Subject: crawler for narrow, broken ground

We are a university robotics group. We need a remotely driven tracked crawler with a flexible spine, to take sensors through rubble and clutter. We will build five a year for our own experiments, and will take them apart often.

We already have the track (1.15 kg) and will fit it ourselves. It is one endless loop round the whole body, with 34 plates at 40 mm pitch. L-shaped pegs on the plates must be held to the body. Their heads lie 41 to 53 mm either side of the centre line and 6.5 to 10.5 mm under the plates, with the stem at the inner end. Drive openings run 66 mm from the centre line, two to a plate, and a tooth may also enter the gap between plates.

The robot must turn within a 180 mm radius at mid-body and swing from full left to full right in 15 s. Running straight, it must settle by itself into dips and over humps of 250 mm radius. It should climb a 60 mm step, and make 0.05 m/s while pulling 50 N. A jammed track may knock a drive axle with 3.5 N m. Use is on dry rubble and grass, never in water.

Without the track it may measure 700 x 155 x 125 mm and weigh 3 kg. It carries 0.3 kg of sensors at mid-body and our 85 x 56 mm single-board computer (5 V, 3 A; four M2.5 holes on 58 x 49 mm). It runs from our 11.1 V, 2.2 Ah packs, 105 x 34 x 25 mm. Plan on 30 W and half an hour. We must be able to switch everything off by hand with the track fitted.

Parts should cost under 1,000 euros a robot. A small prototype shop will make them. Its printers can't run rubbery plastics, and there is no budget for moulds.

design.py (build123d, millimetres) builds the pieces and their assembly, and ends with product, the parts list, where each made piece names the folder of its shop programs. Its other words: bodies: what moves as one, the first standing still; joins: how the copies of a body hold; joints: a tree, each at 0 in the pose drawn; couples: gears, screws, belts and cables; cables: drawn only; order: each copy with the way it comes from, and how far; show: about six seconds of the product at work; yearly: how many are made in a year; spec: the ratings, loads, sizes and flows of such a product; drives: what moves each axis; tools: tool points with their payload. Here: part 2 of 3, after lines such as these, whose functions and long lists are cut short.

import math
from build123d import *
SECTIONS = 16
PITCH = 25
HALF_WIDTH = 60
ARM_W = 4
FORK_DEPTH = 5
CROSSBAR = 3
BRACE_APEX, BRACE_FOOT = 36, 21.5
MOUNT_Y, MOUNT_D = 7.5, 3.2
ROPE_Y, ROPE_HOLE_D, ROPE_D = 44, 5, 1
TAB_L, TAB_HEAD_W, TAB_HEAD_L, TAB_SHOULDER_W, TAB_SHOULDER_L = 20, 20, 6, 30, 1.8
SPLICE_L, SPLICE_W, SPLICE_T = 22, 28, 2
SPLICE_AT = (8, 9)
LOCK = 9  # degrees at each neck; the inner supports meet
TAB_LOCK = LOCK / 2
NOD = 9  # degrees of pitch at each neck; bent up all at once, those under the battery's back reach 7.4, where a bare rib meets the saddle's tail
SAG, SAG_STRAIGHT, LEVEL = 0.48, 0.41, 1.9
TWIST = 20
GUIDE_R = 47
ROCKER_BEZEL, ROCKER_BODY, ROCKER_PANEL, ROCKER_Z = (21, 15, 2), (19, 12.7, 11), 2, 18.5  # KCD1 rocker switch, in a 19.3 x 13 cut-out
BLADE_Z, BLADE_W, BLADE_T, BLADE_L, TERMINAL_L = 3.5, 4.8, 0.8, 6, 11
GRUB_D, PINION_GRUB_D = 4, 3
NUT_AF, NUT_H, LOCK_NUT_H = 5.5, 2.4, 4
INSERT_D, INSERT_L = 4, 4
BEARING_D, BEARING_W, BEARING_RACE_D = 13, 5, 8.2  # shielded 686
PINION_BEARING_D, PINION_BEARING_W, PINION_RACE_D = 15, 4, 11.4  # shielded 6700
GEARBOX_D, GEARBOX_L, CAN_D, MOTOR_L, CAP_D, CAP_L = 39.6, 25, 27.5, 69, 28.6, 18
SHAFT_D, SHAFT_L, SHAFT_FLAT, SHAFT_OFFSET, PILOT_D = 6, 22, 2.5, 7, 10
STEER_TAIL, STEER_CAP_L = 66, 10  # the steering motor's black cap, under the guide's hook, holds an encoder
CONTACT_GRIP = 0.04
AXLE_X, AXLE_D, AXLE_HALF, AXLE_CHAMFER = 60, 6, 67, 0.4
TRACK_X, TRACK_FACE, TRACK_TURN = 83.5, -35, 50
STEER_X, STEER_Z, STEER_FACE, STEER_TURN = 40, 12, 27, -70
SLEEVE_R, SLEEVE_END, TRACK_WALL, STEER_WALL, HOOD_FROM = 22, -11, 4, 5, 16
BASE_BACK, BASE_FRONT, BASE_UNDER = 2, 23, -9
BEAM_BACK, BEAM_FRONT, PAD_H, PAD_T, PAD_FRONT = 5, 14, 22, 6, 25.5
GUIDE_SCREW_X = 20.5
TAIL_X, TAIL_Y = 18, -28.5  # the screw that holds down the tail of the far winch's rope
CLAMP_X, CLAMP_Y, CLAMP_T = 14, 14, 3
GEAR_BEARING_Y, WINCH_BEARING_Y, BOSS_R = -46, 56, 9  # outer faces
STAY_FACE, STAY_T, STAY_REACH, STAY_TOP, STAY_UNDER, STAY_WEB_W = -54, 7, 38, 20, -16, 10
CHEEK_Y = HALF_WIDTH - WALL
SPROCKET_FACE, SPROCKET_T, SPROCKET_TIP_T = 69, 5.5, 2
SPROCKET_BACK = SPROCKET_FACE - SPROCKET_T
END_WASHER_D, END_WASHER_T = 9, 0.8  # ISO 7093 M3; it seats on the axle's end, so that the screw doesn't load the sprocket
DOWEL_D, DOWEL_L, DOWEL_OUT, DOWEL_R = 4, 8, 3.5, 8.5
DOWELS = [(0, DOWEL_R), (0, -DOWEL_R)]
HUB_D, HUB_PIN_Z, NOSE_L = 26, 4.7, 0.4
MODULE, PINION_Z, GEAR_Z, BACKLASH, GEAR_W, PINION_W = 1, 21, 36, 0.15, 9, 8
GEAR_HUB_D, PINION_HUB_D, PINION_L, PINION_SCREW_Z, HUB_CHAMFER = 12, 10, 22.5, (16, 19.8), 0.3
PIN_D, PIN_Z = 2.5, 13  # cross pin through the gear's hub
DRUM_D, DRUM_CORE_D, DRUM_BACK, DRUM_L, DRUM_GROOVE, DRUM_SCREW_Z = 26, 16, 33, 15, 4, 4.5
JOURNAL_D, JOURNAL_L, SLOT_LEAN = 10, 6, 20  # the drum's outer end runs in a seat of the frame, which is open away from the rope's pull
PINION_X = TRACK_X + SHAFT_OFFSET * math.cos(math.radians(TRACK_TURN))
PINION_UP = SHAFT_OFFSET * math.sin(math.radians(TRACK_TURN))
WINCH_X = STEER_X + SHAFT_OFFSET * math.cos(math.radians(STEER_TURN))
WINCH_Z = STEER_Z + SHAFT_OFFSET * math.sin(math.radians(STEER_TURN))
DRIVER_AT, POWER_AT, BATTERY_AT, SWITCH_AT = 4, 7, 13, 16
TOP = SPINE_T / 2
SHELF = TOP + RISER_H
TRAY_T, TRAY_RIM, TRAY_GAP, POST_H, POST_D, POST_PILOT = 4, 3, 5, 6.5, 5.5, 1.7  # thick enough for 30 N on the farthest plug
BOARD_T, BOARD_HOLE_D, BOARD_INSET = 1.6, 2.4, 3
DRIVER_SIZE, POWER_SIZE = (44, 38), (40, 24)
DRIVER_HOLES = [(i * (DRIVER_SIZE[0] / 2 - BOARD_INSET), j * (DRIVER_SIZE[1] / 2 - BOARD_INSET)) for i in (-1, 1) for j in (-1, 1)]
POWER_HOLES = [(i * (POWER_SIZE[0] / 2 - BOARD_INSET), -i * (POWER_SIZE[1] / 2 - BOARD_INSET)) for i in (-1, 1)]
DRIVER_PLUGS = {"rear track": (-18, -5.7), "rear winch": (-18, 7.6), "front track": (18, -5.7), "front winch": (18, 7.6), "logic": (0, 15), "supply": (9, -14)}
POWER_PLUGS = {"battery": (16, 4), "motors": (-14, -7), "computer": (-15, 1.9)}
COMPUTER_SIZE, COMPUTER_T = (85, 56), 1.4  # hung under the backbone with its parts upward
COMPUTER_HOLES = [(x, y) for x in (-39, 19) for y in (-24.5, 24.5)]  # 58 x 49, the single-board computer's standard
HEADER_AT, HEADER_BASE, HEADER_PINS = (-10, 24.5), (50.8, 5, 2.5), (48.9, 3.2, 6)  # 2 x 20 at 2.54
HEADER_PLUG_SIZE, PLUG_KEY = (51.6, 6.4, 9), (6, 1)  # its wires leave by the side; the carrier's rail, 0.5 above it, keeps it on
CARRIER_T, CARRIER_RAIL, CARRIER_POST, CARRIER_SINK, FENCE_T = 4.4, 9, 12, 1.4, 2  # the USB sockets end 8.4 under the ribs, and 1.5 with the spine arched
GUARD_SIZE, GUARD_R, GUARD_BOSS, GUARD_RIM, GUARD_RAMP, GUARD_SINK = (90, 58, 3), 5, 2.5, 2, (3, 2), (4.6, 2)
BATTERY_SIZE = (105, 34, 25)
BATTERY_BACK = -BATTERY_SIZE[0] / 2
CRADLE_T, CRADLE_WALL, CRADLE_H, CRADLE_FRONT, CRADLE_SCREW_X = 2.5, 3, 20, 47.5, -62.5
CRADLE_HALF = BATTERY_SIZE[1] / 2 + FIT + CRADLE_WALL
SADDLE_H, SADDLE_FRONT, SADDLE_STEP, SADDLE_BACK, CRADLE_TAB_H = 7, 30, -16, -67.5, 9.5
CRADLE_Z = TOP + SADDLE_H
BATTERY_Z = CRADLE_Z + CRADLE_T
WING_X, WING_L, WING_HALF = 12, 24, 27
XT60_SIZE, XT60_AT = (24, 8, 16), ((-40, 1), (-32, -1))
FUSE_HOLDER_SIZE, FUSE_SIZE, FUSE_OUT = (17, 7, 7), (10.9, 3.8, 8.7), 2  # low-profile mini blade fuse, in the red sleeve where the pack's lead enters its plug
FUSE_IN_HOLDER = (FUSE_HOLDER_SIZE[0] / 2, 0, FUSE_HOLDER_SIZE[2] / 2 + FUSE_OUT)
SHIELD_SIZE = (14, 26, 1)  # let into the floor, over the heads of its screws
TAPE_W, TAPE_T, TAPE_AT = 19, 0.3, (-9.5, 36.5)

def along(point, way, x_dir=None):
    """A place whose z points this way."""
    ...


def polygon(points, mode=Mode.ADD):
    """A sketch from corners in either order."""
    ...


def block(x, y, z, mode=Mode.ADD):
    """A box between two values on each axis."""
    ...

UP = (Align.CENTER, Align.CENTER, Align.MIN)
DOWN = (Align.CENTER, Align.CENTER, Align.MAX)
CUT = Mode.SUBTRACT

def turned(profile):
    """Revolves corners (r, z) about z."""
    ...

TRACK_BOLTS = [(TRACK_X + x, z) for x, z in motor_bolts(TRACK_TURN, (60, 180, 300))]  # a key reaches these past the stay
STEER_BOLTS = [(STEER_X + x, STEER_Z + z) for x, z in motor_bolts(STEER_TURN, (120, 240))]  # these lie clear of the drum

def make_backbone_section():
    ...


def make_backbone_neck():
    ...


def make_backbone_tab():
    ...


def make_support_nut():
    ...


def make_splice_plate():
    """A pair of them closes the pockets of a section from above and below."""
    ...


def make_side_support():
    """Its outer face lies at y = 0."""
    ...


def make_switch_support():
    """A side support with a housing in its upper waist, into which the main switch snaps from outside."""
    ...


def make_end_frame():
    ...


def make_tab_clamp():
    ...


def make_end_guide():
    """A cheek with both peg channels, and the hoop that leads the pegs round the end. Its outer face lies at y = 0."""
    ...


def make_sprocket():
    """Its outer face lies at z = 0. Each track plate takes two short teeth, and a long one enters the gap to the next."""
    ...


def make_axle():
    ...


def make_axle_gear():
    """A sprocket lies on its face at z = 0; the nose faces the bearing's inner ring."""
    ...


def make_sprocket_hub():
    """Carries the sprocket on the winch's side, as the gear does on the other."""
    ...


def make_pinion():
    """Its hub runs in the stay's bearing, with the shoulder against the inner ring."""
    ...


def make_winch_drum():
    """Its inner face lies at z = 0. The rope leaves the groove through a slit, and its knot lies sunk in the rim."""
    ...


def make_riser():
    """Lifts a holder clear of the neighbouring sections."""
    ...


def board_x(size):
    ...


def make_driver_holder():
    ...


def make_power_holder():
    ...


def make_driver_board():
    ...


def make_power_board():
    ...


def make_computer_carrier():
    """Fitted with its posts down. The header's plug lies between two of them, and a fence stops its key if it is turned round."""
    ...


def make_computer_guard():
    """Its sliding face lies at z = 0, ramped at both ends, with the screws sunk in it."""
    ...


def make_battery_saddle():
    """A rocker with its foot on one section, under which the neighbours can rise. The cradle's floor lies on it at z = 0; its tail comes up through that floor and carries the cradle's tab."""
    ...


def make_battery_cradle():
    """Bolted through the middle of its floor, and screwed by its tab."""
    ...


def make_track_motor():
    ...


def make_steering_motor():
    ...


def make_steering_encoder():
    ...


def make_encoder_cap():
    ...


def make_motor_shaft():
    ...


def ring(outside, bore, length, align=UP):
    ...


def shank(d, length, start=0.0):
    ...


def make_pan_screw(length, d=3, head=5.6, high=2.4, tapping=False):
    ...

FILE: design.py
def hex_socket(af, depth, top=0):
    with BuildSketch(Plane.XY.offset(top)) as socket:
        RegularPolygon(af / 2, 6, major_radius=False)
    extrude(socket.sketch, -depth, mode=CUT)


def make_cap_screw(length):
    with BuildPart() as screw:
        turned([(0, 3), (2.45, 3), (2.75, 2.7), (2.75, 0), *shank(3, length)])
        hex_socket(2.5, 1.3, 3)
    return screw.part


def make_countersunk_screw(length):
    with BuildPart() as screw:
        turned([(0, 0), (3.36, 0), *shank(3, length, -1.86)])
        hex_socket(2, 1.3)
    return screw.part


def make_button_screw(length):
    with BuildPart() as screw:
        turned([(0, 1.65), (1.2, 1.65), (2.2, 1.1), (2.85, 0.3), (2.85, 0), *shank(3, length)])
        hex_socket(2, 1, 1.65)
    return screw.part


def make_set_screw(length, d=GRUB_D):
    with BuildPart() as screw:
        turned([(0, 0), *shank(d, length)])
        hex_socket(d / 2, 0.4 * d)
    return screw.part


def make_lock_nut():
    with BuildPart() as nut:
        with BuildSketch():
            RegularPolygon(NUT_AF / 2, 6, major_radius=False)
            Circle(1.5, mode=CUT)
        extrude(amount=NUT_H)
        turned([(1.5, NUT_H), (2.6, NUT_H), (2.6, LOCK_NUT_H - 0.4), (2.2, LOCK_NUT_H), (1.5, LOCK_NUT_H)])
    return nut.part


def make_pin(d, length):
    with BuildPart() as pin:
        Cylinder(d / 2, length, align=UP)
        chamfer(pin.edges().filter_by(GeomType.CIRCLE), 0.25)
    return pin.part


def make_battery():
    with BuildPart() as pack:
        Box(*BATTERY_SIZE, align=(Align.MIN, Align.CENTER, Align.MIN))
        fillet(pack.edges(), 2)
    return pack.part


def make_battery_shield():
    with BuildPart() as shield:
        Box(*SHIELD_SIZE, align=DOWN)
    return shield.part


def make_battery_tape():
    """Drawn over the pack and down both sides of the cradle."""
    top, edge, wall_top = CRADLE_T + BATTERY_SIZE[2], BATTERY_SIZE[1] / 2, CRADLE_H
    inner = [(CRADLE_HALF, wall_top - 9), (CRADLE_HALF, wall_top), (edge - 0.3, top)]
    outer = [(edge - 0.3 + TAPE_T, top + TAPE_T), (CRADLE_HALF + TAPE_T, wall_top + TAPE_T / 3), (CRADLE_HALF + TAPE_T, wall_top - 9)]
    with BuildPart() as tape:
        with BuildSketch(Plane.YZ):
            polygon([*inner, *((-y, z) for y, z in reversed(inner)), *((-y, z) for y, z in reversed(outer)), *outer])
        extrude(amount=TAPE_W / 2, both=True)
    return tape.part


def make_xt60_plug():
    """A mated pair, on edge."""
    length, w, h = XT60_SIZE
    with BuildPart() as plug:
        Box(length, w, h, align=UP)
        chamfer(plug.edges().filter_by(Axis.X).group_by(Axis.Z)[-1], 2.4)
        block((3.8, 4.2), (-w, w), (h - 0.6, h), CUT)
    return plug.part


def make_fuse_holder():
    """It starts at x = 0, on the plug."""
    with BuildPart() as holder:
        Box(*FUSE_HOLDER_SIZE, align=(Align.MIN, Align.CENTER, Align.CENTER))
        fillet(holder.edges().filter_by(Axis.X), 1.2)
        with Locations(FUSE_IN_HOLDER):
            Box(FUSE_SIZE[0], FUSE_SIZE[1] - CONTACT_GRIP, FUSE_SIZE[2], align=DOWN, mode=CUT)
    return holder.part


def make_fuse():
    """Its top lies at z = 0."""
    with BuildPart() as fuse:
        Box(*FUSE_SIZE, align=DOWN)
        chamfer(fuse.edges().group_by(Axis.Z)[-1], 0.4)
    return fuse.part


def make_header_plug():
    """Its mouth lies at z = 0, and its key on the side where the wires leave."""
    with BuildPart() as plug:
        Box(*HEADER_PLUG_SIZE, align=UP)
        Box(HEADER_PINS[0], HEADER_PINS[1] - CONTACT_GRIP, HEADER_PINS[2], align=UP, mode=CUT)
        with Locations((0, HEADER_PLUG_SIZE[1] / 2, 0)):
            Box(*PLUG_KEY, HEADER_PLUG_SIZE[2], align=(Align.CENTER, Align.MIN, Align.MIN))
    return plug.part


def make_motor_plug():
    with BuildPart() as plug:
        Box(16, 6, 5)
        chamfer(plug.edges().filter_by(Axis.X), 0.5)
        block((-3, 3), (-1.5, 1.5), (2.5, 3.2))
    return plug.part


def make_balance_plug():
    with BuildPart() as plug:
        Box(7.5, 12.3, 4)
        for s in (1, -1):
            block((-3.75, 3), (s * 3.3, s * 4.1), (2, 2.7))
    return plug.part


def make_main_switch():
    """The panel's face lies at z = 0. A spring ear at each end catches behind the panel."""
    end, deep, bezel = ROCKER_BODY[0] / 2, ROCKER_BODY[2], ROCKER_BEZEL[2]
    with BuildPart() as switch:
        Box(*ROCKER_BEZEL, align=UP)
        chamfer(switch.edges().group_by(Axis.Z)[-1], 0.6)
        Box(*ROCKER_BODY, align=DOWN)
        with BuildSketch(Plane.XZ):
            polygon([(-8.3, bezel), (8.3, bezel), (7.5, bezel + 5), (0, bezel + 2), (-8.3, bezel + 1)])
        extrude(amount=5, both=True)
        for s in (1, -1):
            block((s * (end - 1.4), s * end), (-3.5, 3.5), (2 - deep, 0.5 - ROCKER_PANEL), CUT)
            block((s * BLADE_Z - BLADE_T / 2, s * BLADE_Z + BLADE_T / 2), (-BLADE_W / 2, BLADE_W / 2), (-deep - BLADE_L, -deep))
        with BuildSketch(Plane.XZ):
            polygon([(end, 2 - deep), (end + 0.65, -ROCKER_PANEL), (end + 0.05, -ROCKER_PANEL), (end - 0.6, 2 - deep)])
            mirror(about=Plane.YZ)
        extrude(amount=3, both=True)
    return switch.part


def make_switch_terminal():
    """An insulated push-on terminal; its mouth lies at z = 0."""
    with BuildPart() as terminal:
        Box(3.6, BLADE_W + 2, TERMINAL_L, align=DOWN)
        fillet(terminal.edges().filter_by(Axis.Z), 1.2)
        Box(BLADE_T, BLADE_W, BLADE_L, align=DOWN, mode=CUT)
        with Locations((0, 0, -BLADE_L)):
            Cylinder(1.25, TERMINAL_L - BLADE_L, align=DOWN, mode=CUT)
    return terminal.part


def make_computer():
    length, width = COMPUTER_SIZE
    with BuildPart() as computer:
        with BuildSketch():
            RectangleRounded(length, width, 3)
            with Locations(*COMPUTER_HOLES):
                Circle(1.35, mode=CUT)
        extrude(amount=COMPUTER_T)
        for x, y, high in (((23.5, 44.5), (10, 26), 13.5), ((27, 44.5), (-7.5, 5.5), 16), ((27, 44.5), (-25.5, -12.5), 16),  # network and USB
                           ((-21, -6), (-3, 12), 2.4), ((-2, 8), (-3, 12), 1.2),  # processor, memory
                           ((-35.8, -26.8), (-29, -21.5), 3.2), ((-20, -13), (-29, -21.5), 3), ((-6.5, 0.5), (-29, -21.5), 3), ((8, 15), (-29, -15), 6)):  # power, video, sound
            block(x, y, (COMPUTER_T, COMPUTER_T + high))
        for size, z in ((HEADER_BASE, COMPUTER_T), (HEADER_PINS, COMPUTER_T + HEADER_BASE[2])):
            with Locations((*HEADER_AT, z)):
                Box(*size, align=UP)
    return computer.part


# ---------------------------------------------------------------- places
NUMBERS = range(1, SECTIONS + 1)
MIDDLE = SPLICE_AT[1]
HALF_STEP = Pos(PITCH / 2, 0, 0)
ABOUT_FACE = Rot(0, 0, 180)


def outward(steps, s):
    """A section's frame with x away from the splice, which lies over the origin; s is 1 for the front half."""
    at = Pos(0, 0, GUIDE_R) * Rot(0, 0, 90 - 90 * s) * bend(s, 0.5) * HALF_STEP
    for _ in range(steps):
        at = at * HALF_STEP * bend(s, 1) * HALF_STEP
    return at


def bend(s, share):
    return Rot(0, 0, -s * LOCK * share) * Rot(0, -SAG * share, 0)


def at_tab(s, share):
    return outward(SECTIONS - MIDDLE, s) * HALF_STEP * Rot(0, 0, -s * TAB_LOCK * share) * Rot(-s * LEVEL * share, 0, 0)


SECTION = {k: outward(k - MIDDLE, 1) if k >= MIDDLE else outward(MIDDLE - 1 - k, -1) * ABOUT_FACE for k in NUMBERS}  # 1 is the rear one
NECK = {k: SECTION[k] * HALF_STEP * bend(1, 0.5) for k in NUMBERS[:-1]}
SIDE = {"rear": -1, "front": 1}
TAB = {end: at_tab(s, 0.5) for end, s in SIDE.items()}
END = {end: at_tab(s, 1) for end, s in SIDE.items()}
FRONT = END["front"]
DRIVER, POWER, BATTERY, SWITCH = (SECTION[k] for k in (DRIVER_AT, POWER_AT, BATTERY_AT, SWITCH_AT))


def across(x, y, z, way):
    """A place in a module with its z across the body and its x up."""
    return along((x, y, z), (0, way, 0), (0, 0, 1))


def radial(z, r):
    """A place on a set screw's line."""
    return along((r, 0, z), (1, 0, 0), (0, 0, 1))


def on_flanks(y, way=1):
    return [SECTION[k] * across(0, s * y, 0, s * way) for k in NUMBERS for s in (1, -1)]


def on_ends(*places):
    return [end * place for end in END.values() for place in places]


def on_mounts(section, z, x=0):
    return [section * Pos(x, s * MOUNT_Y, z) for s in (1, -1)]


def under_mounts(section, z):
    return [at * Rot(180, 0, 0) for at in on_mounts(section, z)]


TRACK_MOTOR = along((TRACK_X, TRACK_FACE, 0), (0, -1, 0), (PINION_X - TRACK_X, 0, PINION_UP))
STEER_MOTOR = along((STEER_X, STEER_FACE, STEER_Z), (0, 1, 0), (WINCH_X - STEER_X, 0, WINCH_Z - STEER_Z))
SPROCKETS = [across(AXLE_X, s * SPROCKET_FACE, 0, -s) for s in (-1, 1)]
BEARINGS = [across(AXLE_X, GEAR_BEARING_Y, 0, 1), across(AXLE_X, WINCH_BEARING_Y, 0, -1)]
PINION_BEARING = across(PINION_X, STAY_FACE, PINION_UP, 1)
GEAR, HUB = (across(AXLE_X, s * SPROCKET_BACK, 0, -s) for s in (-1, 1))
MESH = math.degrees(math.atan2(PINION_UP, PINION_X - AXLE_X))
PINION_PHASE = (90 + MESH - ((90 - MESH) * GEAR_Z + 180) / PINION_Z) % (360 / PINION_Z)  # its teeth stand in the gear's gaps
PINION = across(PINION_X, GEAR_W - PINION_W - SPROCKET_BACK, PINION_UP, 1) * Rot(0, 0, -PINION_PHASE)
TRACK_SHAFT = across(PINION_X, TRACK_FACE, PINION_UP, -1) * Rot(0, 0, PINION_PHASE)
DRUM = across(WINCH_X, DRUM_BACK, WINCH_Z, 1)
DRIVER_BOARD = DRIVER * Pos(board_x(DRIVER_SIZE), 0, SHELF + POST_H)
POWER_BOARD = POWER * Pos(board_x(POWER_SIZE), 0, SHELF + POST_H)
CARRIER = DRIVER * Pos(0, 0, -SHELF) * Rot(180, 0, 0)
COMPUTER_Z = -SHELF - CARRIER_T - CARRIER_POST - COMPUTER_T
HEADER_Z = COMPUTER_Z + COMPUTER_T + HEADER_BASE[2]
GUARD = DRIVER * Pos(0, 0, COMPUTER_Z - GUARD_BOSS - GUARD_SIZE[2])
PLUG_Y, PLUG_HIGH, PLUG_LOW = CRADLE_HALF + XT60_SIZE[1] / 2, BATTERY_Z + 11.5, BATTERY_Z + 4.5
(PACK_BACK, PACK_FRONT), (LOOP_BACK, LOOP_FRONT) = ((x - XT60_SIZE[0] / 2, x + XT60_SIZE[0] / 2) for x, _ in XT60_AT)
FUSE_HOLDER = BATTERY * Pos(PACK_FRONT, PLUG_Y, PLUG_HIGH)
ROCKER = SWITCH * across(0, -HALF_WIDTH, ROCKER_Z, -1)
SUPPORTS = [at * side * Pos(0, HALF_WIDTH, 0) for at in SECTION.values() for side in (Location(), ABOUT_FACE)]  # the last one holds the switch
PLUG_AT = {"track": (7, -3, 19), "winch": (7, -3, 11.5)}  # across the front module
BALANCE_AT = (19.5, CRADLE_HALF + 2, BATTERY_Z + 14.5)  # taped to the cradle's side, above the pack's leads
WASHER_T, SPLICE_WASHER_D, SPLICE_WASHER_T = 0.5, 11, 1
GRUB_L, PINION_GRUB_L = 10, 2.5  # set screws, sprocket screws and support screws have a dry nylon locking patch, as liquid threadlocker cracks ABS

if __name__ == "__main__":
    section, neck, tab, support = make_backbone_section(), make_backbone_neck(), make_backbone_tab(), make_side_support()
    splice, frame, clamp, guide, sprocket = make_splice_plate(), make_end_frame(), make_tab_clamp(), make_end_guide(), make_sprocket()
    axle, gear, hub, pinion, drum, riser = make_axle(), make_axle_gear(), make_sprocket_hub(), make_pinion(), make_winch_drum(), make_riser()
    track_motor, steering_motor, cap, shaft = make_track_motor(), make_steering_motor(), make_encoder_cap(), make_motor_shaft()
    inner_ring, outer_ring = ring(BEARING_RACE_D, AXLE_D, BEARING_W), ring(BEARING_D, BEARING_RACE_D + 0.1, BEARING_W)
    pinion_inner, pinion_outer = ring(PINION_RACE_D, PINION_HUB_D, PINION_BEARING_W), ring(PINION_BEARING_D, PINION_RACE_D + 0.1, PINION_BEARING_W)
    steering_encoder, guard_screw = make_steering_encoder(), make_pan_screw(9.5, 2.2, 4.2, 1.8, tapping=True)
    screw, cap_screw = {length: make_pan_screw(length) for length in (10, 20)}, {length: make_cap_screw(length) for length in (6, 8, 30, 40)}
    board_screw, face_screw, saddle_screw = make_pan_screw(6.5, 2.2, 4.2, 1.8, tapping=True), make_button_screw(8), make_countersunk_screw(25)
    lock_nut, insert, washer = make_lock_nut(), ring(INSERT_D, 3, INSERT_L, DOWN), ring(7, 3.2, WASHER_T)
    grub, pinion_grub, rope_stop = make_set_screw(GRUB_L), make_set_screw(PINION_GRUB_L, PINION_GRUB_D), ring(6, ROPE_D + 0.2, 4)
    pin, dowel, plate_nut, terminal = make_pin(PIN_D, GEAR_HUB_D), make_pin(DOWEL_D, DOWEL_L), make_support_nut(), make_switch_terminal()
    button_screw, end_washer = make_button_screw(6), ring(END_WASHER_D, 3.2, END_WASHER_T)
    wide_washer, tape, xt60, plug = ring(SPLICE_WASHER_D, 3.2, SPLICE_WASHER_T), make_battery_tape(), make_xt60_plug(), make_motor_plug()
    assembly = Compound(children=[
        *[at * section for at in SECTION.values()],  # Backbone section
        *[at * neck for at in NECK.values()],  # Backbone neck
        *[at * tab for at in TAB.values()],  # Backbone tab
        *[at * support for at in SUPPORTS[:-1]],  # Side support
        SUPPORTS[-1] * make_switch_support(),  # Switch support-1
        *[at * screw[10] for at in on_flanks(HALF_WIDTH - NUT_H)],  # Support screw
        *[at * plate_nut for at in on_flanks(HALF_WIDTH - FORK_DEPTH - CROSSBAR, -1)],  # Support nut
        *[SECTION[k] * Pos(0, 0, z) * splice for k in SPLICE_AT for z in (TOP, -TOP - SPLICE_T)],  # Splice plate
        *[at * wide_washer for k in SPLICE_AT for at in on_mounts(SECTION[k], TOP + SPLICE_T)],  # Splice washer
        *[at * screw[20] for k in SPLICE_AT for at in on_mounts(SECTION[k], TOP + SPLICE_T + SPLICE_WASHER_T)],  # Splice screw
        *[at * lock_nut for k in SPLICE_AT for at in under_mounts(SECTION[k], -TOP - SPLICE_T)],  # Splice nut
        *[at * frame for at in END.values()],  # End frame
        *[at * insert for at in on_ends(*(Pos(CLAMP_X, s * CLAMP_Y, TOP) for s in (-1, 1)))],  # Clamp insert
        *[at * clamp for at in on_ends(Pos(0, 0, TOP))],  # Tab clamp
        *[at * cap_screw[8] for at in on_ends(*(Pos(CLAMP_X, s * CLAMP_Y, TOP + CLAMP_T) for s in (-1, 1)))],  # Clamp screw
        *[at * insert for at in on_ends(*(across(GUIDE_SCREW_X, s * CHEEK_Y, 0, s) for s in (-1, 1)))],  # Guide insert
        *[at * guide for at in on_ends(*(Rot(a, 0, 0) * Pos(0, HALF_WIDTH, 0) for a in (180, 0)))],  # End guide
        *[at * screw[10] for at in on_ends(*(across(GUIDE_SCREW_X, s * HALF_WIDTH, 0, s) for s in (-1, 1)))],  # Guide screw
        *[at * track_motor for at in on_ends(TRACK_MOTOR)],  # Track motor
        *[at * cap for at in on_ends(TRACK_MOTOR * Pos(0, 0, CAP_L - MOTOR_L))],  # Encoder cap
        *[at * shaft for at in on_ends(TRACK_SHAFT)],  # Track motor shaft
        *[at * face_screw for at in on_ends(*(across(x, TRACK_FACE - TRACK_WALL, z, -1) for x, z in TRACK_BOLTS))],  # Track motor screw
        *[at * pinion_outer for at in on_ends(PINION_BEARING)],  # Pinion bearing outer ring
        *[at * pinion_inner for at in on_ends(PINION_BEARING)],  # Pinion bearing inner ring
        *[at * pinion for at in on_ends(PINION)],  # Pinion
        *[at * pinion_grub for at in on_ends(*(PINION * radial(z, SHAFT_FLAT + PINION_GRUB_L) for z in PINION_SCREW_Z))],  # Pinion set screw
        *[at * steering_motor for at in on_ends(STEER_MOTOR)],  # Steering motor
        *[at * steering_encoder for at in on_ends(STEER_MOTOR * Pos(0, 0, -STEER_TAIL))],  # Steering encoder
        *[at * shaft for at in on_ends(across(WINCH_X, STEER_FACE, WINCH_Z, 1))],  # Steering motor shaft
        *[at * screw[10] for at in on_ends(*(across(x, STEER_FACE + STEER_WALL, z, 1) for x, z in STEER_BOLTS))],  # Steering motor screw
        *[at * drum for at in on_ends(DRUM)],  # Winch drum
        *[at * grub for at in on_ends(DRUM * radial(DRUM_SCREW_Z, SHAFT_FLAT + GRUB_L))],  # Drum set screw
        *[at * rope_stop for at in on_ends(along((BEAM_FRONT, -ROPE_Y, 0), (1, 0, 0)))],  # Rope stop
        *[at * board_screw for at in on_ends(Pos(TAIL_X, TAIL_Y, TOP))],  # Rope tail screw
        *[at * outer_ring for at in on_ends(*BEARINGS)],  # Bearing outer ring
        *[at * inner_ring for at in on_ends(*BEARINGS)],  # Bearing inner ring
        *[at * axle for at in on_ends(across(AXLE_X, 0, 0, 1))],  # Axle
        *[at * gear for at in on_ends(GEAR)],  # Axle gear
        *[at * pin for at in on_ends(GEAR * radial(PIN_Z, -GEAR_HUB_D / 2))],  # Gear pin
        *[at * hub for at in on_ends(HUB)],  # Sprocket hub
        *[at * pin for at in on_ends(HUB * radial(HUB_PIN_Z, -GEAR_HUB_D / 2))],  # Hub pin
        *[at * Pos(x, y, -DOWEL_OUT) * dowel for at in on_ends(GEAR) for x, y in DOWELS],  # Gear dowel
        *[at * Pos(x, y, -DOWEL_OUT) * dowel for at in on_ends(HUB) for x, y in DOWELS],  # Hub dowel
        *[at * sprocket for at in on_ends(*SPROCKETS)],  # Sprocket
        *[at * end_washer for at in on_ends(*(across(AXLE_X, s * AXLE_HALF, 0, s) for s in (-1, 1)))],  # Sprocket washer
        *[at * button_screw for at in on_ends(*(across(AXLE_X, s * (AXLE_HALF + END_WASHER_T), 0, s) for s in (-1, 1)))],  # Sprocket screw
        *[at * riser for at in (DRIVER * Pos(0, 0, TOP), DRIVER * Pos(0, 0, -SHELF), POWER * Pos(0, 0, TOP))],  # Riser
        DRIVER * Pos(0, 0, SHELF) * make_driver_holder(),  # Driver holder-1
        CARRIER * make_computer_carrier(),  # Computer carrier-1
        *[at * cap_screw[40] for at in under_mounts(DRIVER, CARRIER_SINK - SHELF - CARRIER_T)],  # Driver holder screw
        *[at * lock_nut for at in on_mounts(DRIVER, SHELF + TRAY_T)],  # Carrier nut
        DRIVER_BOARD * make_driver_board(),  # Driver board-1
        *[DRIVER_BOARD * Pos(x, y, BOARD_T) * board_screw for x, y in DRIVER_HOLES],  # Driver board screw
        DRIVER * Pos(0, 0, COMPUTER_Z) * make_computer(),  # Computer-1
        DRIVER * Pos(*HEADER_AT, HEADER_Z) * make_header_plug(),  # Header plug-1
        GUARD * make_computer_guard(),  # Computer guard-1
        *[GUARD * Pos(x, y, GUARD_SINK[1]) * Rot(180, 0, 0) * guard_screw for x, y in COMPUTER_HOLES],  # Computer screw
        POWER * Pos(0, 0, SHELF) * make_power_holder(),  # Power holder-1
        *[at * cap_screw[30] for at in on_mounts(POWER, SHELF + TRAY_T)],  # Power holder screw
        POWER_BOARD * make_power_board(),  # Power board-1
        *[POWER_BOARD * Pos(x, y, BOARD_T) * board_screw for x, y in POWER_HOLES],  # Power board screw
        BATTERY * Pos(0, 0, CRADLE_Z) * make_battery_saddle(),  # Battery saddle-1
        BATTERY * Pos(0, 0, CRADLE_Z) * make_battery_cradle(),  # Battery cradle-1
        *[at * saddle_screw for at in on_mounts(BATTERY, BATTERY_Z - SHIELD_SIZE[2])],  # Saddle screw
        BATTERY * Pos(0, 0, BATTERY_Z) * make_battery_shield(),  # Battery shield-1
        *[at * insert for at in on_mounts(BATTERY, CRADLE_Z + CRADLE_TAB_H, CRADLE_SCREW_X)],  # Saddle insert
        *[at * cap_screw[6] for at in on_mounts(BATTERY, BATTERY_Z + CRADLE_TAB_H, CRADLE_SCREW_X)],  # Cradle screw
        BATTERY * Pos(BATTERY_BACK, 0, BATTERY_Z) * make_battery(),  # Battery-1
        *[BATTERY * Pos(x, 0, CRADLE_Z) * tape for x in TAPE_AT],  # Battery tape
        *[BATTERY * Pos(x, s * PLUG_Y, BATTERY_Z) * xt60 for x, s in XT60_AT],  # Power plug
        FUSE_HOLDER * make_fuse_holder(),  # Fuse holder-1
        FUSE_HOLDER * Pos(FUSE_IN_HOLDER) * make_fuse(),  # Fuse-1
        BATTERY * along(BALANCE_AT, (0, 1, 0), (-1, 0, 0)) * make_balance_plug(),  # Balance plug-1
        ROCKER * make_main_switch(),  # Main switch-1
        *[ROCKER * Pos(s * BLADE_Z, 0, -ROCKER_BODY[2]) * terminal for s in (1, -1)],  # Switch terminal
        *[at * washer for on in (POWER, BATTERY) for at in on_mounts(on, -TOP - WASHER_T)],  # Holder washer

        *[at * lock_nut for on in (POWER, BATTERY) for at in under_mounts(on, -TOP - WASHER_T)],  # Holder nut
        *[FRONT * Pos(*at) * Rot(0, 0, 90) * plug for at in PLUG_AT.values()],  # Motor plug
    ])


# ---------------------------------------------------------------- bodies, joints and joins
def point(place, x=0, y=0, z=0):
    return [round(v, 4) for v in (place * Pos(x, y, z)).position]


def shift(place, x, y, z):
    return [round(v, 4) for v in (place * Pos(x, y, z)).position - place.position]


def way(place, x, y, z):
    return [round(v, 6) for v in ((place * Pos(x, y, z)).position - place.position).normalized()]


def copies(name, count=1, lot=1):
    """The copies of a piece in one lot of so many."""
    return [f"{name}-{(lot - 1) * count + i + 1}" for i in range(count)]


def kit(lot, pieces):
    return [copy for name, count in pieces.items() for copy in copies(name, count, lot)]


ENDS = {"rear": 1, "front": 2}
END_SECTION = {"rear": 1, "front": SECTIONS}
SUPPORT_COPIES = {k: copies("Side support", 2, k) for k in NUMBERS}
SUPPORT_COPIES[SWITCH_AT][1] = "Switch support-1"
bodies = {f"section {k}": [*kit(k, {"Backbone section": 1, "Support screw": 2, "Support nut": 2}), *SUPPORT_COPIES[k]] for k in (MIDDLE, *NUMBERS)}
bodies |= {f"neck {k}": [f"Backbone neck-{k}"] for k in NECK}
for lot, k in enumerate(SPLICE_AT, 1):
    bodies[f"section {k}"] += kit(lot, {"Splice plate": 2, "Splice washer": 2, "Splice screw": 2, "Splice nut": 2})
for lot, k in enumerate((POWER_AT, BATTERY_AT), 1):
    bodies[f"section {k}"] += kit(lot, {"Holder washer": 2, "Holder nut": 2})
bodies[f"section {DRIVER_AT}"] += kit(1, {"Riser": 2, "Driver holder": 1, "Computer carrier": 1, "Driver holder screw": 2, "Carrier nut": 2,
                                          "Driver board": 1, "Driver board screw": 4, "Computer": 1, "Header plug": 1, "Computer guard": 1, "Computer screw": 4})
bodies[f"section {POWER_AT}"] += ["Riser-3", *kit(1, {"Power holder": 1, "Power holder screw": 2, "Power board": 1, "Power board screw": 2})]
bodies[f"section {BATTERY_AT}"] += kit(1, {"Battery saddle": 1, "Battery cradle": 1, "Saddle screw": 2, "Saddle insert": 2, "Cradle screw": 2,
                                           "Battery shield": 1, "Battery": 1, "Battery tape": 2, "Power plug": 2, "Fuse holder": 1, "Fuse": 1, "Balance plug": 1})
bodies[f"section {SWITCH_AT}"] += kit(1, {"Main switch": 1, "Switch terminal": 2})
for end, n in ENDS.items():
    bodies[f"{end} tab"] = [f"Backbone tab-{n}"]
    bodies[f"{end} module"] = kit(n, {"End frame": 1, "Clamp insert": 2, "Tab clamp": 1, "Clamp screw": 2, "Guide insert": 2, "End guide": 2, "Guide screw": 2,
                                      "Track motor": 1, "Encoder cap": 1, "Track motor screw": 3, "Steering motor": 1, "Steering encoder": 1, "Steering motor screw": 2,
                                      "Rope stop": 1, "Rope tail screw": 1, "Bearing outer ring": 2, "Pinion bearing outer ring": 1})
    bodies[f"{end} axle"] = kit(n, {"Axle": 1, "Axle gear": 1, "Gear pin": 1, "Gear dowel": 2, "Bearing inner ring": 2,
                                    "Sprocket hub": 1, "Hub pin": 1, "Hub dowel": 2, "Sprocket": 2, "Sprocket washer": 2, "Sprocket screw": 2})
    bodies[f"{end} pinion"] = kit(n, {"Track motor shaft": 1, "Pinion": 1, "Pinion set screw": 2, "Pinion bearing inner ring": 1})
    bodies[f"{end} winch"] = kit(n, {"Steering motor shaft": 1, "Winch drum": 1, "Drum set screw": 1})
bodies["front module"] += copies("Motor plug", 2)

WIND_R = (DRUM_CORE_D + ROPE_D) / 2
WIND = round(2 * (len(NECK) * LOCK + 2 * TAB_LOCK) * ROPE_Y / WIND_R)  # degrees of a winch from lock to lock
DEAD_WIND = 360  # degrees of rope that stay on a drum when it has paid out
STRAIGHT = {"rear winch": WIND / 2, "front winch": -WIND / 2}
GEAR_RATIO = GEAR_Z / PINION_Z
MOTOR_NM, TRACK_RPM, WINCH_RPM = 1, 33, 26  # the gearmotors' rating, and their free speeds at 12 V
# Torques at the drivers' current limits. A winch then pulls 47 N: the bare spine needs 5 N, with its track on grass about 32, and it kinks at 190
TRACK_LIMIT_NM, WINCH_LIMIT_NM = 1.2, 0.4
PROOF_NM = {"axle": 3.5, "winch": 2}  # a knock through the track or the rope, which no current limit stops

# Pitch and roll are passive: the ground or a hand sets them, and the elastomer springs back
joints, couples, drives = [], [], []
for k in (*range(MIDDLE, SECTIONS), *range(MIDDLE - 1, 0, -1)):
    s = 1 if k >= MIDDLE else -1
    near, far = (k, k + 1)[::s]
    joints += [{"name": f"yaw {k}", "type": "hinge", "on": f"section {near}", "moves": f"neck {k}", "at": point(NECK[k]), "axis": way(SECTION[near], 0, 0, s),
                "range": [0, 2 * LOCK], "flexes": f"Backbone neck-{k}"},
               {"name": f"pitch {k}", "type": "hinge", "on": f"neck {k}", "moves": f"section {far}", "at": point(NECK[k]), "axis": way(SECTION[far], 0, -s, 0),
                "range": [-NOD - SAG, NOD - SAG], "flexes": f"Backbone section-{far}", "after": STRAIGHT, "lifted": True}]
    couples += [{"follows": f"yaw {k}", "drive": "rear winch", "ratio": 2 * LOCK / WIND, "cable": True}]
for end, n in ENDS.items():
    at, module, s, last = END[end], f"{end} module", SIDE[end], END_SECTION[end]
    joints += [{"name": f"{end} roll", "type": "hinge", "on": f"{end} tab", "moves": module, "at": point(at), "axis": way(at, s, 0, 0),
                "range": [LEVEL - TWIST, LEVEL + TWIST], "flexes": f"Backbone tab-{n}", "after": STRAIGHT, "lifted": True},
               {"name": f"{end} tab yaw", "type": "hinge", "on": f"section {last}", "moves": f"{end} tab", "at": point(at), "axis": way(SECTION[last], 0, 0, s),
                "range": [0, 2 * TAB_LOCK], "flexes": f"Backbone tab-{n}"},
               {"name": f"{end} axle", "type": "hinge", "on": module, "moves": f"{end} axle", "at": point(at, AXLE_X), "axis": way(at, 0, s, 0)},
               {"name": f"{end} pinion", "type": "hinge", "on": module, "moves": f"{end} pinion", "at": point(at, PINION_X, TRACK_FACE, PINION_UP), "axis": way(at, 0, s, 0)},
               {"name": f"{end} winch", "type": "hinge", "on": module, "moves": f"{end} winch", "at": point(at, WINCH_X, STEER_FACE, WINCH_Z), "axis": way(at, 0, 1, 0),
                "range": [0, WIND] if end == "rear" else [-WIND, 0]}]
    couples += [{"follows": f"{end} tab yaw", "drive": "rear winch", "ratio": 2 * TAB_LOCK / WIND, "cable": True},
                {"follows": f"{end} pinion", "drive": f"{end} axle", "ratio": -GEAR_RATIO, "between": [f"Pinion-{n}", f"Axle gear-{n}"]}]
    drives += [{"joint": f"{end} axle", "by": [f"Track motor-{n}", f"Track motor shaft-{n}"], "rated": round(0.95 * MOTOR_NM * GEAR_RATIO, 1),
                "peak": round(0.95 * TRACK_LIMIT_NM * GEAR_RATIO, 1), "speed": round(6 * TRACK_RPM / GEAR_RATIO)},
               {"joint": f"{end} winch", "by": [f"Steering motor-{n}", f"Steering motor shaft-{n}"], "rated": WINCH_LIMIT_NM, "peak": WINCH_LIMIT_NM, "speed": 6 * WINCH_RPM}]

# The heads are pushed into their pockets with two-part polyurethane adhesive, which only keeps them level: 20 N on 280 mm2.
# The neck between the halves goes in dry, and the splice plates shut it in, so that four screws part the halves
joins = [[f"Backbone neck-{k}", f"Backbone section-{j}", "glue"] for k in NECK if k != SPLICE_AT[0] for j in (k, k + 1)]
joins += [[f"Backbone tab-{n}", f"Backbone section-{END_SECTION[end]}", "glue"] for end, n in ENDS.items()]
for n in ENDS.values():
    joins += [[copy, f"End frame-{n}", "press"] for copy in kit(n, {"Bearing outer ring": 2, "Pinion bearing outer ring": 1, "Clamp insert": 2, "Guide insert": 2})]
    joins += [[copy, f"{seat}-{n}", "press"] for name, count, seat in (("Gear pin", 1, "Axle"), ("Hub pin", 1, "Axle"), ("Gear dowel", 2, "Axle gear"), ("Hub dowel", 2, "Sprocket hub"))
              for copy in copies(name, count, n)]
joins += [[copy, "Battery saddle-1", "press"] for copy in copies("Saddle insert", 2)]
joins += [[copy, "Battery cradle-1", "glue"] for copy in kit(1, {"Battery shield": 1, "Battery tape": 2, "Power plug": 2, "Balance plug": 1})]
joins += [[copy, "Battery-1", "glue"] for copy in copies("Battery tape", 2)]
# The fuse holder's tab is soldered straight into the positive cup of the pack's plug, under an adhesive sleeve
joins += [["Fuse holder-1", "Power plug-1", "glue"], ["Fuse-1", "Fuse holder-1", "press"], ["Header plug-1", "Computer-1", "press"]]
joins += [["Main switch-1", "Switch support-1", "snap"], *([copy, "Main switch-1", "clamp"] for copy in copies("Switch terminal", 2))]


# ---------------------------------------------------------------- order of assembly
def put(names, place, direction, travel=30):
    return {"put": [names] if isinstance(names, str) else names, "from": way(place, *direction), "travel": travel}


ABOVE, BELOW, LEFT, RIGHT, AHEAD, BEHIND = (0, 0, 1), (0, 0, -1), (0, 1, 0), (0, -1, 0), (1, 0, 0), (-1, 0, 0)
DOWN_THE_SLOT = (math.sin(math.radians(SLOT_LEAN)), 0, math.cos(math.radians(SLOT_LEAN)))


def rib_group(k):
    at, steps = SECTION[k], [{"put": [f"Backbone section-{k}"]}, put(copies("Support nut", 2, k), SECTION[k], ABOVE, 15)]
    for pair in (SUPPORT_COPIES[k], copies("Support screw", 2, k)):
        steps += [put(copy, at, side, 20) for copy, side in zip(pair, (LEFT, RIGHT))]
    return {"group": f"rib {k}", "steps": steps}


def module_groups(end):
    at, n = END[end], ENDS[end]
    one = lambda name: f"{name}-{n}"
    each_side = lambda name, travel: [put(copy, at, side, travel) for copy, side in zip(copies(name, 2, n), (RIGHT, LEFT))]
    axle = [{"put": [one("Axle gear")]}, put(copies("Gear dowel", 2, n), at, RIGHT, 12), put(one("Axle"), at, LEFT, 40), put(one("Gear pin"), at, ABOVE, 25)]
    hub = [{"put": [one("Sprocket hub")]}, put(copies("Hub dowel", 2, n), at, LEFT, 12)]
    steps = [{"put": [one("End frame")]}, put(copies("Clamp insert", 2, n), at, ABOVE, 10), *each_side("Guide insert", 10),
             *(put(list(pair), at, side, 20) for *pair, side in zip(copies("Bearing outer ring", 2, n), copies("Bearing inner ring", 2, n), (RIGHT, LEFT))),
             put(kit(n, {"Pinion bearing outer ring": 1, "Pinion bearing inner ring": 1}), at, RIGHT, 12),
             put(one("Rope stop"), at, ABOVE, 20), put(one("Winch drum"), at, DOWN_THE_SLOT, 45),
             {"put": kit(n, {"Steering motor": 1, "Steering encoder": 1, "Steering motor shaft": 1}), "path": [shift(at, 0, HOOD_FROM - STEER_FACE - SHAFT_L - 0.5, 0), shift(at, 0, 0, 60)]},
             put(copies("Steering motor screw", 2, n), at, LEFT, 30), put(one("Drum set screw"), at, ABOVE, 20), put(one("Rope tail screw"), at, ABOVE, 15),
             {"put": kit(n, {"Track motor": 1, "Encoder cap": 1, "Track motor shaft": 1}), "path": [shift(at, 0, GEARBOX_L + SHAFT_L, 0), shift(at, 60, 0, 0)]},
             put(copies("Track motor screw", 3, n), at, RIGHT, 30), put(one("Pinion"), at, RIGHT, 30), put(copies("Pinion set screw", 2, n), at * PINION, AHEAD, 12),
             put(f"@{end} axle set", at, RIGHT, 150), put(f"@{end} hub", at, LEFT, 25), put(one("Hub pin"), at, ABOVE, 25),
             *each_side("End guide", 40), *each_side("Guide screw", 15), *each_side("Sprocket", 20), *each_side("Sprocket washer", 10), *each_side("Sprocket screw", 15)]
    return [{"group": f"{end} axle set", "steps": axle}, {"group": f"{end} hub", "steps": hub}, {"group": f"{end} drive", "steps": steps}]


def down(at, *lots):
    return [put(names, at, ABOVE, 60) for names in lots]


def up(at, *lots):
    return [put(names, at, BELOW, 50) for names in lots]


def half_group(end, numbers):
    steps = [{"put": [f"@rib {numbers[0]}"]}]
    for k in numbers[1:]:
        steps += [put(f"@rib {k}", NECK[k - 1], AHEAD, 30), put(f"Backbone neck-{k - 1}", NECK[k - 1], ABOVE, 15)]
    return {"group": f"{end} half", "steps": [*steps, put(f"Backbone tab-{ENDS[end]}", TAB[end], ABOVE, 15)]}


def nuts_under(at, lot):
    return up(at, copies("Holder washer", 2, lot), copies("Holder nut", 2, lot))


order = [*(rib_group(k) for k in NUMBERS), half_group("rear", NUMBERS[:MIDDLE - 1]), half_group("front", NUMBERS[MIDDLE - 1:]), *module_groups("rear"), *module_groups("front"),
         {"group": "saddle", "steps": [{"put": ["Battery saddle-1"]}, *down(BATTERY, copies("Saddle insert", 2))]},
         {"group": "computer", "steps": [{"put": ["Computer-1"]}, *down(DRIVER, "Header plug-1")]},
         {"group": "fused plug", "steps": [{"put": ["Power plug-1"]}, put("Fuse holder-1", BATTERY, AHEAD), *down(BATTERY, "Fuse-1")]},
         {"put": ["@front half"]}, put("@rear half", NECK[SPLICE_AT[0]], BEHIND, 30), put(f"Backbone neck-{SPLICE_AT[0]}", NECK[SPLICE_AT[0]], ABOVE, 15)]
for lot, k in enumerate(SPLICE_AT, 1):
    upper, lower = copies("Splice plate", 2, lot)
    order += [*down(SECTION[k], upper, copies("Splice washer", 2, lot), copies("Splice screw", 2, lot)), *up(SECTION[k], lower, copies("Splice nut", 2, lot))]
for end, n in ENDS.items():
    order += [put(f"@{end} drive", END[end], BELOW, 110), *down(END[end], f"Tab clamp-{n}", copies("Clamp screw", 2, n))]
order += [*up(DRIVER, "Riser-2", "Computer carrier-1", copies("Driver holder screw", 2)), *down(DRIVER, "Riser-1", "Driver holder-1", copies("Carrier nut", 2)),
          *up(DRIVER, "@computer", "Computer guard-1", copies("Computer screw", 4)), *down(DRIVER, "Driver board-1", copies("Driver board screw", 4)),
          *down(POWER, "Riser-3", "Power holder-1", copies("Power holder screw", 2)), *nuts_under(POWER, 1), *down(POWER, "Power board-1", copies("Power board screw", 2)),
          *down(BATTERY, "@saddle", "Battery cradle-1", copies("Cradle screw", 2), copies("Saddle screw", 2)), *nuts_under(BATTERY, 2),
          put("Main switch-1", SWITCH, RIGHT, 25), {"put": copies("Switch terminal", 2), "path": [shift(SWITCH, 0, 25, 0), shift(SWITCH, 0, 0, 50)]},
          {"put": ["@fused plug"], "path": [shift(BATTERY, XT60_SIZE[0] / 3, 0, 0), shift(BATTERY, 0, 0, 60)]},
          *down(BATTERY, "Power plug-2", "Battery shield-1", "Battery-1", copies("Battery tape", 2), "Balance plug-1"), *down(FRONT, "Motor plug-2", "Motor plug-1")]


# ---------------------------------------------------------------- ropes and harness
PLACE = {f"section {k}": at for k, at in SECTION.items()} | {f"neck {k}": SECTION[k + (k >= MIDDLE)] for k in NECK}
PLACE |= {f"{end} {body}": at for end, at in END.items() for body in ("module", "tab", "winch")}


def cable(d, colour, *stretches):
    """Each stretch is a body and points in its frame; three more numbers give the heading, which else follows the neighbours."""
    marks = [(body, PLACE[body], p) for body, *points in stretches for p in points]
    spots = [Vector(point(at, *p[:3])) for _, at, p in marks]
    through = []
    for i, (body, at, p) in enumerate(marks):
        heading = sum(((b - a).normalized() for a, b in zip(spots[max(i - 1, 0):i + 1], spots[max(i - 1, 0) + 1:i + 2])), Vector())
        through.append([body, list(spots[i]), way(at, *p[3:]) if p[3:] else [round(v, 4) for v in heading.normalized()]])
    return {"d": d, "finish": f"{colour} plastic", "through": through}


def rope(end, other, s, wound):
    """From its drum, which holds so many degrees of it, through every rib to the stop and the tail screw in the far module; s is 1 if it runs forward."""
    lay = lambda a: ROPE_Y + (DRUM_GROOVE - ROPE_D) * (0.5 - (math.radians(wound) - a) / math.radians(DEAD_WIND + WIND))
    knot, *coil = [(WINCH_X + WIND_R * math.sin(a), lay(a), WINCH_Z - WIND_R * math.cos(a), -math.cos(a), 0, -math.sin(a))
                   for a in map(math.radians, reversed(range(0, wound, 60)))]
    ribs = []
    for k in NUMBERS[::s]:
        for side in (-s, s):
            toward_splice = side * (MIDDLE - k) > 0
            ribs += [(f"neck {k - (side < 0)}" if toward_splice else f"section {k}", (side * ARM_W, -s * ROPE_Y, 0, s, 0, 0))]
    return cable(ROPE_D, "grey", (f"{end} winch", knot), (f"{end} module", *coil, (BEAM_FRONT, ROPE_Y, -0.3), (BEAM_BACK, ROPE_Y, 0, -1, 0, 0)),
                 (f"{end} tab", (0, ROPE_Y, 0, -1, 0, 0)), *ribs, (f"{other} tab", (0, -ROPE_Y, 0, 1, 0, 0)),
                 (f"{other} module", (BEAM_BACK, -ROPE_Y, 0, 1, 0, 0), (BEAM_FRONT + 4, -ROPE_Y, 0, 1, 0, 0), (TAB_L + 4, 1 - ROPE_Y, 3), (TAB_L + 2, TAIL_Y - 7, TOP + 1.5),
                  (TAIL_X + 0.5, TAIL_Y - 2.6, TOP + 0.6)))


def track_lead(i):
    """From the encoder cap, under both motors, to the clamp: 0 is the motor's pair, 1 the encoder's four wires."""
    cap, y = TRACK_FACE + MOTOR_L, -9 - 2.6 * i
    under = [(STEER_X + 16.7 * math.cos(math.radians(a)), y, STEER_Z + 16.7 * math.sin(math.radians(a))) for a in (260, 225, 190)]
    x = TRACK_X + 11 - 2.6 * i
    return [(x - 4, cap, 8, 0, 1, 0), (x - 2, cap + 9.5, -1), (x, cap + 4.5, -15), (x, 22, -21 + 1.5 * i),
            (TRACK_X + 4, 9 - 3 * i, -17), (TRACK_X - 9, 2 - 3 * i, -14), (AXLE_X, -1 - 3 * i, -10), (AXLE_X - 11, y + 3, -7), *under]


LEAD_D = 2.2  # a sleeve on a motor's pair, or on an encoder's four wires
BEAM_TIE_Y, TRUNK_TIE_AT = -24, (10, 12, 14)
TRUNK_Y, TRUNK_EYE_X, TRUNK_BEND, TRUNK_SAG = 16.7, 3.5, 7.5, 7


def winch_lead(i):
    """From the side of the steering motor's cap down to the cross beam, where it is tied: 0 is the motor's pair, 1 the encoder's four wires."""
    cap, x, z = STEER_FACE - STEER_TAIL - STEER_CAP_L / 2 + 1.2 - 2.4 * i, 10.5 - 2.4 * i, 4
    return [(STEER_X - math.sqrt(CAN_D ** 2 / 4 - z ** 2), cap, STEER_Z + z, -1, 0, 0), (x + 4, cap + 4.5 + 0.7 * i, STEER_Z + 2), (x, BEAM_TIE_Y, TOP + CLAMP_T + 1.3, 0, 1, 0)]


def lacing(body, corners):
    """A turn of cord that holds leads down, so that no pull reaches their terminals"""
    return cable(0.8, "white", (body, *corners, corners[0]))


def to_socket(size, plugs, name, du=0, dv=0, lean=(1, 0), high=18, r=8):
    """The last points of a lead that comes down into a board's socket."""
    x, y, z = board_x(size) + plugs[name][0] + du, plugs[name][1] + dv, SHELF + POST_H + BOARD_T
    return [(x + r * lean[0], y + r * lean[1], z + high, -lean[0], -lean[1], 0), (x, y, z + high - r, 0, 0, -1), (x, y, z, 0, 0, -1)]


def to_driver(name, *more, **words):
    return (f"section {DRIVER_AT}", *to_socket(DRIVER_SIZE, DRIVER_PLUGS, name, *more, **words))


def to_power(name, *more, **words):
    return (f"section {POWER_AT}", *to_socket(POWER_SIZE, POWER_PLUGS, name, *more, **words))


def back(stretch):
    """The same stretch, run the other way."""
    return (stretch[0], *((*p[:3], *(-v for v in p[3:])) for p in reversed(stretch[1:])))


def through_eye(k, x, y, above, below):
    """Down through an eye of a section, on the way to the rear."""
    return (f"section {k}", (x + TRUNK_BEND, y, above, -1, 0, 0), (x, y, above - TRUNK_BEND, 0, 0, -1), (x, y, below + TRUNK_BEND, 0, 0, -1), (x - TRUNK_BEND, y, below, -1, 0, 0))


def trunk(layer, s):
    """A front motor's lead passes the battery under the backbone, where nothing closes on it: down through the last section, and up at the splice.
    The four lie two by two; on the outside of the bend they are at their longest, and they sag between their ties by what pitch takes.
    They are threaded through the eyes before their contacts go into the plugs."""
    x, y, step = TRUNK_EYE_X * (2 * layer - 1), TRUNK_Y + 1.2 * s, 2.4 * layer
    near, far = 2 * TOP + step, 2 * TOP + 2.4 - step
    body, *rising = through_eye(SPLICE_AT[0], -x, y, near, -far)
    under = [(f"section {k}", (0, y, -TOP - 1.2 - step - TRUNK_SAG * (k not in TRUNK_TIE_AT), -1, 0, 0)) for k in range(SECTIONS - 1, SPLICE_AT[0], -1)]
    return [through_eye(SECTIONS, x, y, far, -near), *under, (body, *((u, v, -w, du, dv, -dw) for u, v, w, du, dv, dw in rising))]


def to_header(x, y, z):
    """Down through the window of the computer's own section, so that nothing flexes beneath, and into the side of its plug."""
    side = HEADER_AT[1] + HEADER_PLUG_SIZE[1] / 2
    return (f"section {DRIVER_AT}", (x, y, TOP + 3, 0, 0, -1), (x, y, HEADER_Z + z + y - side, 0, 0, -1), (x, side, HEADER_Z + z, 0, -1, 0))


# Rails:
#   battery, 11.1 V (12.6 full), 3.7 A at most: pack > 7.5 A fuse on the pack's own plug, ahead of every lead that crosses a neck > XT60 > main switch on its loop,
#     which cuts all drives > power board J1 > the board's own 5 A fuse
#   motors, 11.1 V, 2 A at the limits: power board J2 > red and black 1.8 mm leads > driver board J1
#   5 V, 3 A: converter on the power board, J3 > red and black 1.6 mm leads > header plug. It shuts off under 9.9 V, and the bridges then sleep
#   3.3 V, 40 mA: header plug > two black 10-way logic leads > driver board J2 > the four encoders; the winches' limit and converter U5 have their own 3.3 V from U6
# Loads, each motor on an H-bridge that limits its current (track 0.67 A, steering 0.29 A) and brakes it by shorting:
#   rear track motor and encoder: U1 and J3, the two blue leads
#   rear steering motor and encoder: U2 and J4, a red and a black sleeved lead
#   front steering motor and encoder: U3 and J5, two sleeved leads along the backbone, through a motor plug
#   front track motor and encoder: U4 and J6, two sleeved leads along the backbone, a motor plug, the two blue leads
#   the eight bridge inputs, eight encoder channels and U5's I2C pair: the computer's header, through the logic leads
# Steering is read by each winch's encoder, 2926 counts a turn or 0.02 mm of rope: one winch pays out count for count what the other hauls, and both stop short of the locks.
# At power-up the spine is drawn to a lock until the hauling winch's count stands, the other takes up its slack, and both counts are set; straight ahead is half the sweep.
# U2 and U3 mirror the current in the motor's own line, driving or braking; their limit acts on it, and U5 reads it as the rope's pull, with the battery's voltage
cables = [rope("rear", "front", 1, DEAD_WIND + WIND), rope("front", "rear", -1, DEAD_WIND)]
CRADLE_BODY, SWITCH_BODY = f"section {BATTERY_AT}", f"section {SWITCH_AT}"
BATTERY_FRONT, WING_Y = BATTERY_BACK + BATTERY_SIZE[0], (CRADLE_HALF + WING_HALF - 2) / 2 + 0.1
TERMINAL_Y, TERMINAL_Z = ROCKER_BODY[2] + TERMINAL_L - HALF_WIDTH, (ROCKER_Z + BLADE_Z, ROCKER_Z - BLADE_Z)
for i, colour in enumerate(("red", "black")):
    s, z, (tx, ty, tz), (wx, wy, wz) = 1 - 2 * i, (PLUG_HIGH, PLUG_LOW)[i], *PLUG_AT.values()
    wing = BATTERY_Z + 6 - 3.5 * i
    cables += [
        # rear motors to the driver; like every lead that crosses necks, they are bowed for the other lock and for full pitch
        cable(LEAD_D, "blue", ("rear module", *track_lead(i), (18, -9 - 2.6 * i, 21)), ("section 1", (-10, -8 + s, 19 + 2.6 * i), (3, -25 + 1.5 * s, 23 + 2.6 * i)), to_driver("rear track", 0, 3 * s, (-0.4, -0.9), 18 + s)),
        cable(LEAD_D, colour, ("rear module", *winch_lead(i), (3 - 1.5 * i, -12 - 1.5 * i, 14)), ("section 1", (-2, 12 - 1.5 * s, 17 + 1.3 * s), (10, 29 + 1.5 * s, 24 + 1.3 * s)), to_driver("rear winch", 0, 2 * s, (-0.5, 0.9), 16 - s)),
        # front motors to their plugs, and on to the driver
        cable(LEAD_D, "blue", ("front module", *track_lead(i), (23.5, -18 - 2.6 * i, tz - 2.4 * i, 0, -1, 0), (15.5 - 1.2 * i, -26 - 3.6 * i, tz, -1, 0, 0),
                               (tx + 1.2 * s, ty - 8, tz, 0, 1, 0))),
        cable(LEAD_D, colour, ("front module", *winch_lead(i), (wx + 1.2 * s, wy - 8, wz, 0, 1, 0))),
        cable(LEAD_D, colour, ("front module", (tx + 1.2 * s, ty + 8, tz, 0, 1, 0), (tx - 4 + 0.8 * s, TRUNK_Y - 2 + s, tz - 2)), *trunk(0, s),
              ("section 7", (0, 20 + 1.2 * s, 19)), ("section 6", (0, 21.5 + 1.2 * s, 26)), ("section 5", (0, 9 + 3 * s, 35)), to_driver("front track", 0, 3 * s)),
        cable(LEAD_D, colour, ("front module", (wx + 1.2 * s, wy + 8, wz, 0, 1, 0)), *trunk(1, s),
              ("section 7", (0, 24.8 + 1.2 * s, 17)), ("section 6", (0, 26.3 + 1.2 * s, 24)), ("section 5", (0, 18 + 1.5 * s, 30)), to_driver("front winch", 0, 2 * s, high=15)),
        # battery to its plug, the red lead through the fuse
        cable(3, colour, (CRADLE_BODY, (BATTERY_FRONT, -4, wing + 8, 1, 0, 0), (BATTERY_FRONT + 13, 9.5, wing + 6), (BATTERY_FRONT, WING_Y, wing, -1, 0, 0),
                          (WING_X, WING_Y, wing, -1, 0, 0), (PACK_FRONT + FUSE_HOLDER_SIZE[0] * (1 - i), PLUG_Y, z, -1, 0, 0))),
        # the switch's loop, out and back
        cable(2.4, "red" if i else "black", (CRADLE_BODY, (LOOP_FRONT, -PLUG_Y, z, 1, 0, 0), (WING_X - WING_L / 2, -WING_Y, wing, 1, 0, 0), (CRADLE_FRONT, -WING_Y, wing, 1, 0, 0)),
              (SWITCH_BODY, (-10, -9, TERMINAL_Z[i] + 3), (1, -6, TERMINAL_Z[i] + 4, 1, 0, 0), (9, -15, TERMINAL_Z[i] + 3), (0, TERMINAL_Y + 4, TERMINAL_Z[i], 0, -1, 0),
               (0, TERMINAL_Y - TERMINAL_L + BLADE_L, TERMINAL_Z[i], 0, -1, 0))),
        # power board to the driver and to the computer
        cable(1.8, colour, back(to_power("motors", 0, 2 * s, (-0.7, 0.7), 18 + s)), (f"section {DRIVER_AT + 1}", (-13, 21 - s, 37 + s)), to_driver("supply", 2 * s, 0, (0.4, 0.9), 18 + s)),
        cable(1.6, colour, back(to_power("computer", 0, 1.25 * s, (0, 1), 14 + s)), (f"section {DRIVER_AT + 1}", (0, 31 + s, 24 + s)), to_header(3.3 * s, 33.5, 7)),
        # ten of the twenty logic wires, in a sleeve
        cable(2.8, "black", back(to_driver("logic", 5 * s, 0, (0.6, 0.8), 18, 9)), (f"section {DRIVER_AT}", (2.5 * s - 7, 32 - 1.5 * s, 26)), to_header(1.7 * s, 39, 3)),
    ]
cables += [
    cable(3, "red", (CRADLE_BODY, (PACK_BACK, PLUG_Y, PLUG_HIGH, -1, 0, 0), (PACK_BACK - 17, 17, PLUG_HIGH + 1), (PACK_BACK - 25, 0, PLUG_HIGH + 3), (PACK_BACK - 17, -17, PLUG_HIGH + 2),
                     (LOOP_BACK, -PLUG_Y, PLUG_HIGH, 1, 0, 0))),
    cable(3, "black", (CRADLE_BODY, (PACK_BACK, PLUG_Y, PLUG_LOW, -1, 0, 0), (PACK_BACK - 23, 16, PLUG_HIGH - 1)),
          (f"section {SPLICE_AT[1]}", (2, -14, 31)), (f"section {SPLICE_AT[0]}", (2, -11, 38)), to_power("battery", 0, 2.5, high=20, r=11)),
    cable(3, "red", (CRADLE_BODY, (LOOP_BACK, -PLUG_Y, PLUG_LOW, -1, 0, 0)), (f"section {SPLICE_AT[1] + 1}", (0, -21, 18)), (f"section {SPLICE_AT[1]}", (4, -8, 18), (-2, 16, 24)),
          (f"section {SPLICE_AT[0]}", (0, 23, 35)), to_power("battery", 0, -2.5, (0.7, 0.7), 20, 11)),
    # the pack's four balance wires
    cable(2, "red", (CRADLE_BODY, (BATTERY_FRONT, 2, BATTERY_Z + 20, 1, 0, 0), (BATTERY_FRONT + 10, 12, BATTERY_Z + 17),
                     (BATTERY_FRONT, *BALANCE_AT[1:], -1, 0, 0), (BALANCE_AT[0] + 3.75, *BALANCE_AT[1:], -1, 0, 0))),
]
ROUND_BEAM = [(BASE_BACK - 0.5, TOP + CLAMP_T), (9.3, TOP + CLAMP_T + 2.9), (TAB_L + 0.5, TOP + CLAMP_T), (BASE_FRONT + 0.5, 2), (BASE_FRONT + 0.5, BASE_UNDER), (BEAM_FRONT - 1, BASE_UNDER - 0.6),
              (BASE_BACK - 0.5, BASE_UNDER), (BASE_BACK - 0.5, 0)]
ROUND_RIB = [(MOUNT_Y + 1, -TOP), (TRUNK_Y - 2.4, -TOP - 5.2), (TRUNK_Y + 2.4, -TOP - 5.2), (BRACE_APEX + 0.6, -TOP), (BRACE_APEX + 0.6, 0), (BRACE_APEX + 0.6, TOP), (22, TOP + 0.6), (MOUNT_Y + 1, TOP), (MOUNT_Y + 1, 0)]
cables += [lacing(f"{end} module", [(x, BEAM_TIE_Y, z) for x, z in ROUND_BEAM]) for end in ENDS]
cables += [lacing(f"section {k}", [(0, y, z) for y, z in ROUND_RIB]) for k in TRUNK_TIE_AT]


# ---------------------------------------------------------------- the product
def made(name, material, finish):
    return {name: {"folder": name.lower().replace(" ", "_"), "material": material, "finish": finish}}


def bought(what, *names, **more):
    return {name: {"bought": what, **more} for name in names}
